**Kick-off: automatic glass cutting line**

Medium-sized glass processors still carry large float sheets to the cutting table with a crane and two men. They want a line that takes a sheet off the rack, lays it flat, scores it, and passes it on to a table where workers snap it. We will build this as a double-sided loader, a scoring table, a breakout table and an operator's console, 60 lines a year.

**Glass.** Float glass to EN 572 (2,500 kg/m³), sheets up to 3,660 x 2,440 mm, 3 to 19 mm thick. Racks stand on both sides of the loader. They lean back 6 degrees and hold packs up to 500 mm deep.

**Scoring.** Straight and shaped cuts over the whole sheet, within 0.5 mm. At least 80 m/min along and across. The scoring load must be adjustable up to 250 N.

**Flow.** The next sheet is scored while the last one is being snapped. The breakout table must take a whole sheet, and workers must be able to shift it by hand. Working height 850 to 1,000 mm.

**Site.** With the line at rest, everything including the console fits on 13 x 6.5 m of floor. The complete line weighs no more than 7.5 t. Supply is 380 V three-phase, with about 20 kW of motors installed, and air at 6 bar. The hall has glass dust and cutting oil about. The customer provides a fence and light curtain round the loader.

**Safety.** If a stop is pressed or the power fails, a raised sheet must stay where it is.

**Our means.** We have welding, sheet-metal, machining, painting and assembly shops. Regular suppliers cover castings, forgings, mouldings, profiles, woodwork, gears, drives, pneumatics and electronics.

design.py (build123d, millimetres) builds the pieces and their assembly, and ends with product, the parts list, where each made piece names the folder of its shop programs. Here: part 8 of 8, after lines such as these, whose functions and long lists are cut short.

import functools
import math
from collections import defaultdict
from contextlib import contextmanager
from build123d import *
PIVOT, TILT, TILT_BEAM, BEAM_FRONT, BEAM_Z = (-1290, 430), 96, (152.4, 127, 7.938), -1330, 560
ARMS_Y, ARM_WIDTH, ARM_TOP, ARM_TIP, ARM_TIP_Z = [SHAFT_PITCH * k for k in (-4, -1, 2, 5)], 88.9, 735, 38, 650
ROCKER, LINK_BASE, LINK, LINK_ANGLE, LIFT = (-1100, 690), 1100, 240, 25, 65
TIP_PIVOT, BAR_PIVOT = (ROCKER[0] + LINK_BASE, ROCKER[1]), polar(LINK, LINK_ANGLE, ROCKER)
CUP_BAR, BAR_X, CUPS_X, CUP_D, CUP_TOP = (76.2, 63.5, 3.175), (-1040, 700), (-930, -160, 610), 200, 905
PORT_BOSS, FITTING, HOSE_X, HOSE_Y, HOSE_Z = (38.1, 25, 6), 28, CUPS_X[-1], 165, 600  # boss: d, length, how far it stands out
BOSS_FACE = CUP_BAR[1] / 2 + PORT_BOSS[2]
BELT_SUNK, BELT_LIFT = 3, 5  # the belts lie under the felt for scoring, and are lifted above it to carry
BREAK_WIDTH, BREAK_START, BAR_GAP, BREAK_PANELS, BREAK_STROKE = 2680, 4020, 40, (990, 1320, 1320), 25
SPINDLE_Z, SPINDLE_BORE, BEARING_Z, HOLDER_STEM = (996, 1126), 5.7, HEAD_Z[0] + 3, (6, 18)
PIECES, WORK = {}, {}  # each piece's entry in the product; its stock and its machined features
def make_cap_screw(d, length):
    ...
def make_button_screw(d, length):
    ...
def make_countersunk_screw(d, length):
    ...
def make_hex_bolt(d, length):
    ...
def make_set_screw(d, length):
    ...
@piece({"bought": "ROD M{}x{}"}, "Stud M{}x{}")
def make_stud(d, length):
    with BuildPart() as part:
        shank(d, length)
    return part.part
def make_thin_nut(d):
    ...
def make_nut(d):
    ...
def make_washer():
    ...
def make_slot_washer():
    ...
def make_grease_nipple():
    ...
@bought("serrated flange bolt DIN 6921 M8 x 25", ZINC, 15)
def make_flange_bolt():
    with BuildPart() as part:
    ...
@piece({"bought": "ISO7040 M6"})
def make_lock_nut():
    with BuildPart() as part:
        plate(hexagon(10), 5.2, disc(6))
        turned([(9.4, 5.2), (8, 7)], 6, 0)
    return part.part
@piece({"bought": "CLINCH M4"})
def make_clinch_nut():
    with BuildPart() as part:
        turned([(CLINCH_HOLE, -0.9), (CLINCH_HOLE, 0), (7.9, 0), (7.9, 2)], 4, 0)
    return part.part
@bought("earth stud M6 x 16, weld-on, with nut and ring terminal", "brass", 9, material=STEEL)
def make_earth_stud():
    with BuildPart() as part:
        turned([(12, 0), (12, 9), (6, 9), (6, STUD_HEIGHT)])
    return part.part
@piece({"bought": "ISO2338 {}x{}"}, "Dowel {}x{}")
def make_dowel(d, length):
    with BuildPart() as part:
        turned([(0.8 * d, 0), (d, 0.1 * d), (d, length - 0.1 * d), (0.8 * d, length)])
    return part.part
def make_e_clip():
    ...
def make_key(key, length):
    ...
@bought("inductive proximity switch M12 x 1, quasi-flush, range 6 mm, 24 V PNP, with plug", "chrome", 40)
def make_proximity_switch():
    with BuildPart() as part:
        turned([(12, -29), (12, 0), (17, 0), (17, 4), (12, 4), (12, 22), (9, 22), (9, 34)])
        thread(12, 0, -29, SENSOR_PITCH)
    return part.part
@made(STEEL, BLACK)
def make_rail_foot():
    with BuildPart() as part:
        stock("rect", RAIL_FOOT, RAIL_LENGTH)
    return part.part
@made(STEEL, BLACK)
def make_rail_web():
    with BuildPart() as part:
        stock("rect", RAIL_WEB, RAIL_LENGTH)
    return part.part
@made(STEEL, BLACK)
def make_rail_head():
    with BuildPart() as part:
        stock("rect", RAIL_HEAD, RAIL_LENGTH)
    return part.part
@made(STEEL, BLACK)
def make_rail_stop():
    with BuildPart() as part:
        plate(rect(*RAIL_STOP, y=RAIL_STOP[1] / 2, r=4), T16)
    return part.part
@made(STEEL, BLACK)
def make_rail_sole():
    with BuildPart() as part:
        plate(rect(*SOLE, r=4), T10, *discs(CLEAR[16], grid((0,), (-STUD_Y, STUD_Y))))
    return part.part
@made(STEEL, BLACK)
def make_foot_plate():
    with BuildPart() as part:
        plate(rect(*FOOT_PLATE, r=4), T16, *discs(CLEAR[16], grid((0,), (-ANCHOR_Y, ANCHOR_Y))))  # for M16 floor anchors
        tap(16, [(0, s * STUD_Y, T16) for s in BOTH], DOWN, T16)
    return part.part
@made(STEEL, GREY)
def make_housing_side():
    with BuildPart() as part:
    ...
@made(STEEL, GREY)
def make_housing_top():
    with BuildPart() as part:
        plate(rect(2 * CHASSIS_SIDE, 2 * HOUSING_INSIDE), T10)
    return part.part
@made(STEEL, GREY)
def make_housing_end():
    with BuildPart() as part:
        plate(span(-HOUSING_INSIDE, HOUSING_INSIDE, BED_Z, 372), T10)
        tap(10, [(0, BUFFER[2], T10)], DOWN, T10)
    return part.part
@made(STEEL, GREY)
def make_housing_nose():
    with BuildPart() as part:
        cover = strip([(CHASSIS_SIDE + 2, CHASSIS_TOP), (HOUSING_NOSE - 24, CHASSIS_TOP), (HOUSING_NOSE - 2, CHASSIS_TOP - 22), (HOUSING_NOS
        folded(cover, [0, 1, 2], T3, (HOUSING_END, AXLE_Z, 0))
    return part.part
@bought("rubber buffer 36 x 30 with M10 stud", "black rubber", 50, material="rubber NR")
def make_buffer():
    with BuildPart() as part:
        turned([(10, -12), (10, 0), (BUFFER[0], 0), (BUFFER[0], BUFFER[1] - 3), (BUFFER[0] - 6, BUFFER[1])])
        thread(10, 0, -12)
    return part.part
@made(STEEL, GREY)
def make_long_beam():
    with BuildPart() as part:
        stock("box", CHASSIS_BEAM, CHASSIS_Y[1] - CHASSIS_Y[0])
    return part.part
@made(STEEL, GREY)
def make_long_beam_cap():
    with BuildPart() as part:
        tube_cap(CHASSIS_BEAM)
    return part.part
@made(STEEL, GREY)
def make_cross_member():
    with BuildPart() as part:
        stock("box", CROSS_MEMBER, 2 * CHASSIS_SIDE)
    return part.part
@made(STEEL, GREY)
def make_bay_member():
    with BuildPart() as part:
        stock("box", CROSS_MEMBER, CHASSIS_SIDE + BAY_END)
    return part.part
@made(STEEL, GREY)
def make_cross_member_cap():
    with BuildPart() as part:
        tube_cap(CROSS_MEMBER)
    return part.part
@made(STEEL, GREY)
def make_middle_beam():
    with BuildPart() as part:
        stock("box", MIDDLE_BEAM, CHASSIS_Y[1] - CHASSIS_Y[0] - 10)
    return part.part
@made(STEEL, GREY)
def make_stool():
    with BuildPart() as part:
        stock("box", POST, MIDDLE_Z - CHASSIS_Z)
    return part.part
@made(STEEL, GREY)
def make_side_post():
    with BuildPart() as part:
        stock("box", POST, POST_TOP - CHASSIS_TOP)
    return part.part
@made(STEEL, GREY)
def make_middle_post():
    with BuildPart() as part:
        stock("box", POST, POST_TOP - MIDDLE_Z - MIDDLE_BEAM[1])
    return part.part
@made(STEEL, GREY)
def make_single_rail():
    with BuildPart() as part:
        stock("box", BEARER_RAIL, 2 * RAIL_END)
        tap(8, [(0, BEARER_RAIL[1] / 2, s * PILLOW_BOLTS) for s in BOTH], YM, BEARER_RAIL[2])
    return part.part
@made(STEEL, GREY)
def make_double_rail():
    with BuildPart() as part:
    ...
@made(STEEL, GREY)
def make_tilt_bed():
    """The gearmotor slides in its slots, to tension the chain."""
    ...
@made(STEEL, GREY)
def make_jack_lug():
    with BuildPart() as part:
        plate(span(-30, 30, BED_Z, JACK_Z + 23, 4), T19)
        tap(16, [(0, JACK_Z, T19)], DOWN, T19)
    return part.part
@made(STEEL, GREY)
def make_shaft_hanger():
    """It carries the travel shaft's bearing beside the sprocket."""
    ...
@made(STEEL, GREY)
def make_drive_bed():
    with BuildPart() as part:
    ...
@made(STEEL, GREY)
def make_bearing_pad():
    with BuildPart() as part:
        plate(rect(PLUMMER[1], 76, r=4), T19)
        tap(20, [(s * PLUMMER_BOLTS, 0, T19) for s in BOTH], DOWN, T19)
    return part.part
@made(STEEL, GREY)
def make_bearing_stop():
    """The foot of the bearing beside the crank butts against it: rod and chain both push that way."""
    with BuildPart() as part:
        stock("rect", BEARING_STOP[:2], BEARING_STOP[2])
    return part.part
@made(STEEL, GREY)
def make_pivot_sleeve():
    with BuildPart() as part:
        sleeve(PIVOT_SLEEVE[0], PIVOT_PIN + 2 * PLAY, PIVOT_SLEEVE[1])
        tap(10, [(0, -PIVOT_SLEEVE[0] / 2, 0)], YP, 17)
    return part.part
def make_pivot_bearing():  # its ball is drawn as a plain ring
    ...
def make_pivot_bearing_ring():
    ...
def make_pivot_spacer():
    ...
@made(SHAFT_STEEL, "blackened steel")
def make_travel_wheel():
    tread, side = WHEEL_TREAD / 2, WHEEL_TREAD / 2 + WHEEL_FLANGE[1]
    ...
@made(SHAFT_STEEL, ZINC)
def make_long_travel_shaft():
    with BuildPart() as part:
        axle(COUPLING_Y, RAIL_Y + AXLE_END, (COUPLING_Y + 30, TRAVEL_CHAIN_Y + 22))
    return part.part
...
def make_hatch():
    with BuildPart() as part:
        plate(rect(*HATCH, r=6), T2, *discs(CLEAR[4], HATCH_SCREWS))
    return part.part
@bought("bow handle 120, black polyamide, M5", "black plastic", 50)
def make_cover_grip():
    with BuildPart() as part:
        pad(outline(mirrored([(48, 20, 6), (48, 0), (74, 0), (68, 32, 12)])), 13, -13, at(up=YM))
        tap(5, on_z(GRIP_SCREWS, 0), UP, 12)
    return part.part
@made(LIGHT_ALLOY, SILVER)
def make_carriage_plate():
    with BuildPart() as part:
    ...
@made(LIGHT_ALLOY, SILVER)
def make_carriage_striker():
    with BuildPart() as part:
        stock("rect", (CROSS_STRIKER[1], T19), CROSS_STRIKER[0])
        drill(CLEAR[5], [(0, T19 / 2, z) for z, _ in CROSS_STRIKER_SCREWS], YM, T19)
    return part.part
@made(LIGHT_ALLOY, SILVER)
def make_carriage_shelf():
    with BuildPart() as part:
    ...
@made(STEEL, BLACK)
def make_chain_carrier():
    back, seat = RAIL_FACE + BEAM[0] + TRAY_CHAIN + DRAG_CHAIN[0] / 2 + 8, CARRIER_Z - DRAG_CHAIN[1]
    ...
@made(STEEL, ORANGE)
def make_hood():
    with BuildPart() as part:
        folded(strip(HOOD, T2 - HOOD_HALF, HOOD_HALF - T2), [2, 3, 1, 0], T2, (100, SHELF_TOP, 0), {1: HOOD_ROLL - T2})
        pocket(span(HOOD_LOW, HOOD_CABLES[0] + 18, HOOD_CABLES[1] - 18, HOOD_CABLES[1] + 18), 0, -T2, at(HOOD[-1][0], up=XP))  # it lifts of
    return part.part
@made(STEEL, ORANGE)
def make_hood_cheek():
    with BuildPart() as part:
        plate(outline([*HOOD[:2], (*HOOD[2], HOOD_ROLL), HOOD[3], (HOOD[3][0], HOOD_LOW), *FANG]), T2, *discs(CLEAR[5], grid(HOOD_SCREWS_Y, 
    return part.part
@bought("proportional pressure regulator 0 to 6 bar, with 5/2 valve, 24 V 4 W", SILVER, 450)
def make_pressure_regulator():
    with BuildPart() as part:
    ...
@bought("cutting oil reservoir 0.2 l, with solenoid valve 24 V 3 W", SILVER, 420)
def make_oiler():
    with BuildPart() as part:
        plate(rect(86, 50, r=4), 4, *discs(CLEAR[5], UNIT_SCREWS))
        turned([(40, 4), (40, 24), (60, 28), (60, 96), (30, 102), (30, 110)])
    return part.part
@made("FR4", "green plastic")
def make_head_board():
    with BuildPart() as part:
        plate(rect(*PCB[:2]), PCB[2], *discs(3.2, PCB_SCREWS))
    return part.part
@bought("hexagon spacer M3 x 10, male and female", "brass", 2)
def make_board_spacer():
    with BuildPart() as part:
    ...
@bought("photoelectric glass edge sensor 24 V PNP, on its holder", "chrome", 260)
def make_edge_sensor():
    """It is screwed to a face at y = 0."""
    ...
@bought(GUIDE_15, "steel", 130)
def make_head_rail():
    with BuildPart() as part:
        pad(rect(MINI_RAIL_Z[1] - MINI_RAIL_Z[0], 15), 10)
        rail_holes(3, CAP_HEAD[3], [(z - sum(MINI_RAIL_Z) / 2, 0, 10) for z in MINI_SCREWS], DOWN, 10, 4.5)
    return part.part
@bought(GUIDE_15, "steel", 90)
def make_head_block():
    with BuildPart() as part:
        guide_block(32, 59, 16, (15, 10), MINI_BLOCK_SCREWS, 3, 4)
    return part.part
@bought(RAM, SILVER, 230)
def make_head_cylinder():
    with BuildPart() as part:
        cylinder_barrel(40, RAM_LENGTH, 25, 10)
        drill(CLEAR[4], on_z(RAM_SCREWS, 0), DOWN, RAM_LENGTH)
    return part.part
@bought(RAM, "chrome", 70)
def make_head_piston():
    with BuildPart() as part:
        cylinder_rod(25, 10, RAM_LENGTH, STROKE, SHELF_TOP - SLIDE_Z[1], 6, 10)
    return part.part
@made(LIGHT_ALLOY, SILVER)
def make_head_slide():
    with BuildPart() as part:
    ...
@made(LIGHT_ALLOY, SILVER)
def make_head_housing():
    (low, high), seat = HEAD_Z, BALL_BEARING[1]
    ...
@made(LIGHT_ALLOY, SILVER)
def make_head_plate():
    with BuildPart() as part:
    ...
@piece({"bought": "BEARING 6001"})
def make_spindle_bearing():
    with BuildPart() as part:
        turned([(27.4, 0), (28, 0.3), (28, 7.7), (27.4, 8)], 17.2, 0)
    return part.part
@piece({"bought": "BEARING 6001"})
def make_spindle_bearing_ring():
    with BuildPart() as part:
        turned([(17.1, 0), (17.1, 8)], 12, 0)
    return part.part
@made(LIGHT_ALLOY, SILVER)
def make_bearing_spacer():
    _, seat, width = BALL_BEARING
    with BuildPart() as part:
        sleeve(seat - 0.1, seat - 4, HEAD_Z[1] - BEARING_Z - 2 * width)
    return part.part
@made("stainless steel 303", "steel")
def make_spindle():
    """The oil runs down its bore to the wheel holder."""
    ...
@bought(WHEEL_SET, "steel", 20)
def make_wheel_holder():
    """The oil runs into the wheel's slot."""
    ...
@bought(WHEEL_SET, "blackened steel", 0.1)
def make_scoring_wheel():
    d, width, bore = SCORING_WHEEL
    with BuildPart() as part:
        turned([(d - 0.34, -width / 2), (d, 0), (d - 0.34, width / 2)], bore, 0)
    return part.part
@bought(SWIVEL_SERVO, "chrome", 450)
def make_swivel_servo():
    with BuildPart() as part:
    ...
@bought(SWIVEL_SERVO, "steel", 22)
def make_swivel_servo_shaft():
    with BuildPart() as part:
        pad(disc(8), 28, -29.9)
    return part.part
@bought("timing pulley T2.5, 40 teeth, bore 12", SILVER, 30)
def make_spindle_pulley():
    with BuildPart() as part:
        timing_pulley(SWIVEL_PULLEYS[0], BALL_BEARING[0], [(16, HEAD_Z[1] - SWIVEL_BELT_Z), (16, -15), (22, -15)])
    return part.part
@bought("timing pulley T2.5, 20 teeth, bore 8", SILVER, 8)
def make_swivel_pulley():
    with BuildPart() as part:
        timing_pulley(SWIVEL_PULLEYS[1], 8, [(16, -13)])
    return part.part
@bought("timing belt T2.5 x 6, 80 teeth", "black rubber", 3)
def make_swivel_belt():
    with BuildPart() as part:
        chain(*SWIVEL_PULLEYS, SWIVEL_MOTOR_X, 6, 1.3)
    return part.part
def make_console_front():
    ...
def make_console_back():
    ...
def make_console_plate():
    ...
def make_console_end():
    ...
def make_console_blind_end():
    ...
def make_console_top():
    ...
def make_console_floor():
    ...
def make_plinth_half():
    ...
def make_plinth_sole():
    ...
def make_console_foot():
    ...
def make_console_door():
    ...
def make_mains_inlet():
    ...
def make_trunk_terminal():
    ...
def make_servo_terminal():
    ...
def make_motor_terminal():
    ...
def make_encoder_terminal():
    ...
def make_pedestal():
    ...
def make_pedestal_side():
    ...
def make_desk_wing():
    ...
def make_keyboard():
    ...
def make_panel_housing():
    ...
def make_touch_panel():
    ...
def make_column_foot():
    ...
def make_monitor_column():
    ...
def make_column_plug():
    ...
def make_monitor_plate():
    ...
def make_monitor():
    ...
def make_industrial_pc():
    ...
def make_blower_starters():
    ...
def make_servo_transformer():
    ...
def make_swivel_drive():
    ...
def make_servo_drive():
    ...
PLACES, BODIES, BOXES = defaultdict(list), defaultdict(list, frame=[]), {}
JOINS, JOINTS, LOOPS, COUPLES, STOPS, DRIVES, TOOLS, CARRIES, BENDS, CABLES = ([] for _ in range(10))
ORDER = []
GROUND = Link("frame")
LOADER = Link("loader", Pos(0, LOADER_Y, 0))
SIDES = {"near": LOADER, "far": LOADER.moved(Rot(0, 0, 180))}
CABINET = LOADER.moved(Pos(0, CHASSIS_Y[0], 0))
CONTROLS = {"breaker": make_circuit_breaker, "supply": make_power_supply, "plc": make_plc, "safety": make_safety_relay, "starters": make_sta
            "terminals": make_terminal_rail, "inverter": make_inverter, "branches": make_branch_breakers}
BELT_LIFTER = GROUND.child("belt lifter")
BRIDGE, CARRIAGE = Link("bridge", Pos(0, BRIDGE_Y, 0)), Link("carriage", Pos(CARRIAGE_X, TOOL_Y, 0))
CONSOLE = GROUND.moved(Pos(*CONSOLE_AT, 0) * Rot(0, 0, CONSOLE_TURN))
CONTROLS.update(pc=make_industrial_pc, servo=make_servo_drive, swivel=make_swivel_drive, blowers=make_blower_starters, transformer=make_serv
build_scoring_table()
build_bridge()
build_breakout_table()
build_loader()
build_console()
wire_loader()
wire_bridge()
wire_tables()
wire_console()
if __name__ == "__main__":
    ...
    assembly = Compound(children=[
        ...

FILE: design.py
        *[place * make_vacuum_tank() for place in PLACES["Vacuum tank"]],  # Vacuum tank
        *[place * make_valve_block() for place in PLACES["Valve block"]],  # Valve block
        *[place * make_vacuum_switch() for place in PLACES["Vacuum switch"]],  # Vacuum switch
        *[place * make_tilt_gearmotor() for place in PLACES["Tilt gearmotor"]],  # Tilt gearmotor
        *[place * make_tilt_gearmotor_shaft() for place in PLACES["Tilt gearmotor shaft"]],  # Tilt gearmotor shaft
        *[place * make_tilt_pinion() for place in PLACES["Tilt pinion"]],  # Tilt pinion
        *[place * make_hex_bolt(16, 60) for place in PLACES["Hex bolt M16x60"]],  # Hex bolt M16x60
        *[place * make_washer() for place in PLACES["Washer"]],  # Washer
        *[place * make_nut(16) for place in PLACES["Nut M16"]],  # Nut M16
        *[place * make_hex_bolt(16, 80) for place in PLACES["Hex bolt M16x80"]],  # Hex bolt M16x80
        *[place * make_crankshaft() for place in PLACES["Crankshaft"]],  # Crankshaft
        *[place * make_tilt_crank() for place in PLACES["Tilt crank"]],  # Tilt crank
        *[place * make_crank_pin() for place in PLACES["Crank pin"]],  # Crank pin
        *[place * make_crank_bearing() for place in PLACES["Crank bearing"]],  # Crank bearing
        *[place * make_crank_bearing_ring() for place in PLACES["Crank bearing ring"]],  # Crank bearing ring
        *[place * make_key(15.875, 160) for place in PLACES["Key 15.875x160"]],  # Key 15.875x160
        *[place * make_tilt_sprocket() for place in PLACES["Tilt sprocket"]],  # Tilt sprocket
        *[place * make_set_screw(10, 25) for place in PLACES["Set screw M10x25"]],  # Set screw M10x25
        *[place * make_slot_washer() for place in PLACES["Slot washer"]],  # Slot washer
        *[place * make_hex_bolt(20, 50) for place in PLACES["Hex bolt M20x50"]],  # Hex bolt M20x50
        *[place * make_tilt_chain() for place in PLACES["Tilt chain"]],  # Tilt chain
        *[place * make_tilt_beam() for place in PLACES["Tilt beam"]],  # Tilt beam
        *[place * make_tilt_beam_cap() for place in PLACES["Tilt beam cap"]],  # Tilt beam cap
        *[place * make_pivot_lug() for place in PLACES["Pivot lug"]],  # Pivot lug
        *[place * make_lug_sleeve() for place in PLACES["Lug sleeve"]],  # Lug sleeve
        *[place * make_tilt_lever() for place in PLACES["Tilt lever"]],  # Tilt lever
        *[place * make_lift_bracket() for place in PLACES["Lift bracket"]],  # Lift bracket
        *[place * make_lift_cheek() for place in PLACES["Lift cheek"]],  # Lift cheek
        *[place * make_arm_side() for place in PLACES["Arm side"]],  # Arm side
        *[place * make_arm_back() for place in PLACES["Arm back"]],  # Arm back
        *[place * make_arm_tie() for place in PLACES["Arm tie"]],  # Arm tie
        *[place * make_ear_cap() for place in PLACES["Ear cap"]],  # Ear cap
        *[place * make_rocker_sleeve() for place in PLACES["Rocker sleeve"]],  # Rocker sleeve
        *[place * make_link_sleeve() for place in PLACES["Link sleeve"]],  # Link sleeve
        *[place * make_rocker_bush() for place in PLACES["Rocker bush"]],  # Rocker bush
        *[place * make_link_bush() for place in PLACES["Link bush"]],  # Link bush
        *[place * make_loom_grommet() for place in PLACES["Loom grommet"]],  # Loom grommet
        *[place * make_grease_nipple() for place in PLACES["Grease nipple"]],  # Grease nipple
        *[place * make_pivot_bearing() for place in PLACES["Pivot bearing"]],  # Pivot bearing
        *[place * make_pivot_bearing_ring() for place in PLACES["Pivot bearing ring"]],  # Pivot bearing ring
        *[place * make_arm_valve() for place in PLACES["Arm valve"]],  # Arm valve
        *[place * make_hose_fitting() for place in PLACES["Hose fitting"]],  # Hose fitting
        *[place * make_bank_distributor() for place in PLACES["Bank distributor"]],  # Bank distributor
        *[place * make_lift_gearmotor() for place in PLACES["Lift gearmotor"]],  # Lift gearmotor
        *[place * make_lift_gearmotor_quill() for place in PLACES["Lift gearmotor quill"]],  # Lift gearmotor quill
        *[place * make_countersunk_screw(10, 30) for place in PLACES["Countersunk screw M10x30"]],  # Countersunk screw M10x30
        *[place * make_lift_shim() for place in PLACES["Lift shim"]],  # Lift shim
        *[place * make_lift_lever() for place in PLACES["Lift lever"]],  # Lift lever
        *[place * make_lift_hub() for place in PLACES["Lift hub"]],  # Lift hub
        *[place * make_lift_pin() for place in PLACES["Lift pin"]],  # Lift pin
        *[place * make_key(9.525, 130) for place in PLACES["Key 9.525x130"]],  # Key 9.525x130
        *[place * make_lower_link() for place in PLACES["Lower link"]],  # Lower link
        *[place * make_link_hub() for place in PLACES["Link hub"]],  # Link hub
        *[place * make_key(9.525, 40) for place in PLACES["Key 9.525x40"]],  # Key 9.525x40
        *[place * make_rocker_shaft() for place in PLACES["Rocker shaft"]],  # Rocker shaft
        *[place * make_set_screw(8, 8) for place in PLACES["Set screw M8x8"]],  # Set screw M8x8
        *[place * make_lift_crank() for place in PLACES["Lift crank"]],  # Lift crank
        *[place * make_lift_shaft() for place in PLACES["Lift shaft"]],  # Lift shaft
        *[place * make_lift_spacer() for place in PLACES["Lift spacer"]],  # Lift spacer
        *[place * make_key(9.525, 100) for place in PLACES["Key 9.525x100"]],  # Key 9.525x100
        *[place * make_pin_washer() for place in PLACES["Pin washer"]],  # Pin washer
        *[place * make_lift_rod() for place in PLACES["Lift rod"]],  # Lift rod
        *[place * make_rod_bush() for place in PLACES["Rod bush"]],  # Rod bush
        *[place * make_pin_cap() for place in PLACES["Pin cap"]],  # Pin cap
        *[place * make_countersunk_screw(8, 16) for place in PLACES["Countersunk screw M8x16"]],  # Countersunk screw M8x16
        *[place * make_upper_link() for place in PLACES["Upper link"]],  # Upper link
        *[place * make_link_tie() for place in PLACES["Link tie"]],  # Link tie
        *[place * make_cup_bar() for place in PLACES["Cup bar"]],  # Cup bar
        *[place * make_cup_bar_cap() for place in PLACES["Cup bar cap"]],  # Cup bar cap
        *[place * make_port_boss() for place in PLACES["Port boss"]],  # Port boss
        *[place * make_blanking_plug() for place in PLACES["Blanking plug"]],  # Blanking plug
        *[place * make_lower_pin() for place in PLACES["Lower pin"]],  # Lower pin
        *[place * make_e_clip() for place in PLACES["E clip"]],  # E clip
        *[place * make_upper_pin() for place in PLACES["Upper pin"]],  # Upper pin
        *[place * make_pivot_pin() for place in PLACES["Pivot pin"]],  # Pivot pin
        *[place * make_pivot_spacer() for place in PLACES["Pivot spacer"]],  # Pivot spacer
        *[place * make_push_rod() for place in PLACES["Push rod"]],  # Push rod
        *[place * make_rod_end() for place in PLACES["Rod end"]],  # Rod end
        *[place * make_lever_pin() for place in PLACES["Lever pin"]],  # Lever pin
        *[place * make_conveyor_shaft() for place in PLACES["Conveyor shaft"]],  # Conveyor shaft
        *[place * make_conveyor_wheel() for place in PLACES["Conveyor wheel"]],  # Conveyor wheel
        *[place * make_conveyor_chain() for place in PLACES["Conveyor chain"]],  # Conveyor chain
        *[place * make_last_chain() for place in PLACES["Last chain"]],  # Last chain
        *[place * make_feed_chain() for place in PLACES["Feed chain"]],  # Feed chain
        *[place * make_guard_wrap() for place in PLACES["Guard wrap"]],  # Guard wrap
        *[place * make_guard_cheek() for place in PLACES["Guard cheek"]],  # Guard cheek
        *[place * make_guard_spacer() for place in PLACES["Guard spacer"]],  # Guard spacer
        *[place * make_cap_screw(8, 50) for place in PLACES["Cap screw M8x50"]],  # Cap screw M8x50
        *[place * make_flow_valve() for place in PLACES["Flow valve"]],  # Flow valve
        *[place * make_black_cup() for place in PLACES["Black cup"]],  # Black cup
        *[place * make_feeler() for place in PLACES["Feeler"]],  # Feeler
        *[place * make_feeler_plunger() for place in PLACES["Feeler plunger"]],  # Feeler plunger
        *[place * make_light_cup() for place in PLACES["Light cup"]],  # Light cup
        *[place * make_mains_gland() for place in PLACES["Mains gland"]],  # Mains gland
        *[place * make_gland_nut() for place in PLACES["Gland nut"]],  # Gland nut
        *[place * make_service_socket() for place in PLACES["Service socket"]],  # Service socket
        *[place * make_panel_nut() for place in PLACES["Panel nut"]],  # Panel nut
        *[place * make_circuit_breaker() for place in PLACES["Circuit breaker"]],  # Circuit breaker
        *[place * make_power_supply() for place in PLACES["Power supply"]],  # Power supply
        *[place * make_plc() for place in PLACES["Plc"]],  # Plc
        *[place * make_safety_relay() for place in PLACES["Safety relay"]],  # Safety relay
        *[place * make_starter_group() for place in PLACES["Starter group"]],  # Starter group
        *[place * make_terminal_rail() for place in PLACES["Terminal rail"]],  # Terminal rail
        *[place * make_inverter() for place in PLACES["Inverter"]],  # Inverter
        *[place * make_branch_breakers() for place in PLACES["Branch breakers"]],  # Branch breakers
        *[place * make_grommet() for place in PLACES["Grommet"]],  # Grommet
        *[place * make_stack_light_base() for place in PLACES["Stack light base"]],  # Stack light base
        *[place * make_green_lens() for place in PLACES["Green lens"]],  # Green lens
        *[place * make_amber_lens() for place in PLACES["Amber lens"]],  # Amber lens
        *[place * make_red_lens() for place in PLACES["Red lens"]],  # Red lens
        *[place * make_door_catch() for place in PLACES["Door catch"]],  # Door catch
        *[place * make_left_door() for place in PLACES["Left door"]],  # Left door
        *[place * make_hinge_knuckle() for place in PLACES["Hinge knuckle"]],  # Hinge knuckle
        *[place * make_inside_latch() for place in PLACES["Inside latch"]],  # Inside latch
        *[place * make_inside_latch_spindle() for place in PLACES["Inside latch spindle"]],  # Inside latch spindle
        *[place * make_latch_cam() for place in PLACES["Latch cam"]],  # Latch cam
        *[place * make_filter_fan() for place in PLACES["Filter fan"]],  # Filter fan
        *[place * make_stop_button() for place in PLACES["Stop button"]],  # Stop button
        *[place * make_start_button() for place in PLACES["Start button"]],  # Start button
        *[place * make_key_switch() for place in PLACES["Key switch"]],  # Key switch
        *[place * make_right_door() for place in PLACES["Right door"]],  # Right door
        *[place * make_door_handle() for place in PLACES["Door handle"]],  # Door handle
        *[place * make_door_handle_grip() for place in PLACES["Door handle grip"]],  # Door handle grip
        *[place * make_outlet_filter() for place in PLACES["Outlet filter"]],  # Outlet filter
        *[place * make_main_switch() for place in PLACES["Main switch"]],  # Main switch
        *[place * make_console_foot() for place in PLACES["Console foot"]],  # Console foot
        *[place * make_thin_nut(12) for place in PLACES["Thin nut M12"]],  # Thin nut M12
        *[place * make_console_floor() for place in PLACES["Console floor"]],  # Console floor
        *[place * make_plinth_half() for place in PLACES["Plinth half"]],  # Plinth half
        *[place * make_plinth_sole() for place in PLACES["Plinth sole"]],  # Plinth sole
        *[place * make_console_front() for place in PLACES["Console front"]],  # Console front
        *[place * make_console_back() for place in PLACES["Console back"]],  # Console back
        *[place * make_console_plate() for place in PLACES["Console plate"]],  # Console plate
        *[place * make_console_blind_end() for place in PLACES["Console blind end"]],  # Console blind end
        *[place * make_console_end() for place in PLACES["Console end"]],  # Console end
        *[place * make_console_top() for place in PLACES["Console top"]],  # Console top
        *[place * make_pedestal() for place in PLACES["Pedestal"]],  # Pedestal
        *[place * make_pedestal_side() for place in PLACES["Pedestal side"]],  # Pedestal side
        *[place * make_desk_wing() for place in PLACES["Desk wing"]],  # Desk wing
        *[place * make_panel_housing() for place in PLACES["Panel housing"]],  # Panel housing
        *[place * make_column_foot() for place in PLACES["Column foot"]],  # Column foot
        *[place * make_monitor_column() for place in PLACES["Monitor column"]],  # Monitor column
        *[place * make_monitor_plate() for place in PLACES["Monitor plate"]],  # Monitor plate
        *[place * make_deep_grommet() for place in PLACES["Deep grommet"]],  # Deep grommet
        *[place * make_column_plug() for place in PLACES["Column plug"]],  # Column plug
        *[place * make_keyboard() for place in PLACES["Keyboard"]],  # Keyboard
        *[place * make_button_screw(4, 20) for place in PLACES["Button screw M4x20"]],  # Button screw M4x20
        *[place * make_touch_panel() for place in PLACES["Touch panel"]],  # Touch panel
        *[place * make_monitor() for place in PLACES["Monitor"]],  # Monitor
        *[place * make_trunk_terminal() for place in PLACES["Trunk terminal"]],  # Trunk terminal
        *[place * make_encoder_terminal() for place in PLACES["Encoder terminal"]],  # Encoder terminal
        *[place * make_motor_terminal() for place in PLACES["Motor terminal"]],  # Motor terminal
        *[place * make_servo_terminal() for place in PLACES["Servo terminal"]],  # Servo terminal
        *[place * make_mains_inlet() for place in PLACES["Mains inlet"]],  # Mains inlet
        *[place * make_industrial_pc() for place in PLACES["Industrial pc"]],  # Industrial pc
        *[place * make_servo_drive() for place in PLACES["Servo drive"]],  # Servo drive
        *[place * make_swivel_drive() for place in PLACES["Swivel drive"]],  # Swivel drive
        *[place * make_blower_starters() for place in PLACES["Blower starters"]],  # Blower starters
        *[place * make_servo_transformer() for place in PLACES["Servo transformer"]],  # Servo transformer
        *[place * make_console_door() for place in PLACES["Console door"]],  # Console door
    ])

    product = {
        "name": "Automatic glass cutting line",
        "yearly": 60,

        "pieces": PIECES, "bodies": BODIES, "joins": JOINS, "joints": JOINTS, "stops": STOPS, "loops": LOOPS, "couples": COUPLES,
        "drives": DRIVES, "tools": TOOLS, "carries": CARRIES, "bends": BENDS, "order": ORDER,
        # Rails: 380 V three-phase, from the console's mains inlet (12 kW) and from the loader's plug (10 kW), each through a lockable main switch, a breaker of 40 A and a main contactor,
        # in 6 mm2; behind them every inverter, supply, transformer, drive and the monitor has a branch breaker of 6 to 16 A, and every started motor its motor circuit breaker;
        # 220 V, 18 A, from the console's transformer, for the servo drives and the monitor; 24 V, 10 A, from a supply in each cabinet; air at 6 bar from the receiver.
        # Console, by four trunks to the terminal box (99 of its 120 terminals), and on through the bridge's and the carriage's drag chains:
        #   servo trunk (9 poles of 40 A, 9 of 10 A): three drives (7.6 A, 23 A peak) to the bridge's two servos and the carriage's, their brakes, and a small one (1.6 A) to the swivel's;
        #   encoder trunk (4 x 6 poles, screened); motor trunk (9 poles): inverter (3.8 A) to the belt motor, blower starters (9 A) to the two blowers; earths go by the plugs' frames;
        #   signal trunk (48 of 72 poles): PC inputs: five end switches, edge sensor, four foot switches, two air cushion switches; PC outputs: regulator, oil valve, four air valves;
        #   the stations' stop buttons, and the loader's stop-and-ready lead. The desk's buttons and the fan are wired inside.
        #   The head's board joins regulator, oil valve, edge sensor and end switch to one multicore.
        # Loader cabinet, whose mains lead and stop-and-ready lead from the terminal box run in the floor's drag chain:
        #   inverters (3.8 A): travel motor and conveyor motor; starter group (9 A): two tilt motors, two lift motors, the pump, and all five brakes;
        #   PLC inputs: travel encoder and switch, two arms-down switches, the tilt and lift motors' cam switches, sheet sensor, the tank's vacuum switch, door buttons,
        #   and by each bank's distributor its two feelers (slow, then stop) and its four arms' vacuum switches, which release the lift; PLC outputs: bank and arm valves, stack light, fan.
        # All stop buttons act in two channels on the safety relays: the drives brake to a stand in 0.3 s, then the delayed contacts drop contactors and torque, and all eight brakes fall;
        # the arms' valves stay as they are, so the cups keep their vacuum until it leaks away; the battery-fed pump that must keep it up is still to come.
        # Both cabinets, their three doors, both table frames and both arm banks have an earth stud; every motor is earthed by a core of its lead.
        # The loader's arms and chains run in the open, inside a fence and light curtain that the works provides.
        "cables": CABLES,
        "spec": {"grams": 6500000, "volts": 380, "watts": 20000,
                 # the oil's way is given as far as the bought wheel holder
                 "flows": [{"of": "oil", "bar": 0.1, "in": CARRIAGE.point(0, 0, SPINDLE_Z[1] - 55), "out": CARRIAGE.point(0, 0, SPINDLE_Z[0] + HOLDER_STEM[1] + 8), "bore": 1.5},
                           # the cups' air is a vacuum of 0.8 bar, not a pressure
                           {"of": "air", "bar": 0.8, "in": LOADER.point(CUPS_X[1], ARMS_Y[0], CUP_TOP - 12), "out": LOADER.point(HOSE_X, ARMS_Y[0], BAR_PIVOT[1] - BOSS_FACE - FITTING + 4), "bore": 4}]},
        "show": [
            {"move": {"near tilt": TILT, "near lift": LIFT, "bridge": -1900, "carriage": 0}, "seconds": 1.3},
            {"move": {"travel": -600, "tool stroke": 32, "bridge": -1950}, "seconds": 0.6},
            {"move": {"near lift": 40, "travel": 0, "bridge": 1200, "far tilt": TILT, "far lift": LIFT}, "seconds": 1.3},
            {"move": {"tool swivel": 90, "near tilt": 60}, "seconds": 0.3},
            {"move": {"near tilt": 0, "carriage": 1250}, "seconds": 0.9},
            {"move": {"near lift": 0, "tool stroke": 0, "far tilt": 0, "far lift": 0, "carriage": 0}, "seconds": 0.9},
            {"move": {"conveyor": 720, "belt lift": BELT_LIFT, "belts": 600, "bridge": 0, "tool swivel": 0, "long breaker": BREAK_STROKE, "first cross breaker": BREAK_STROKE, "second cross breaker": BREAK_STROKE}, "seconds": 0.9},
        ],
    }
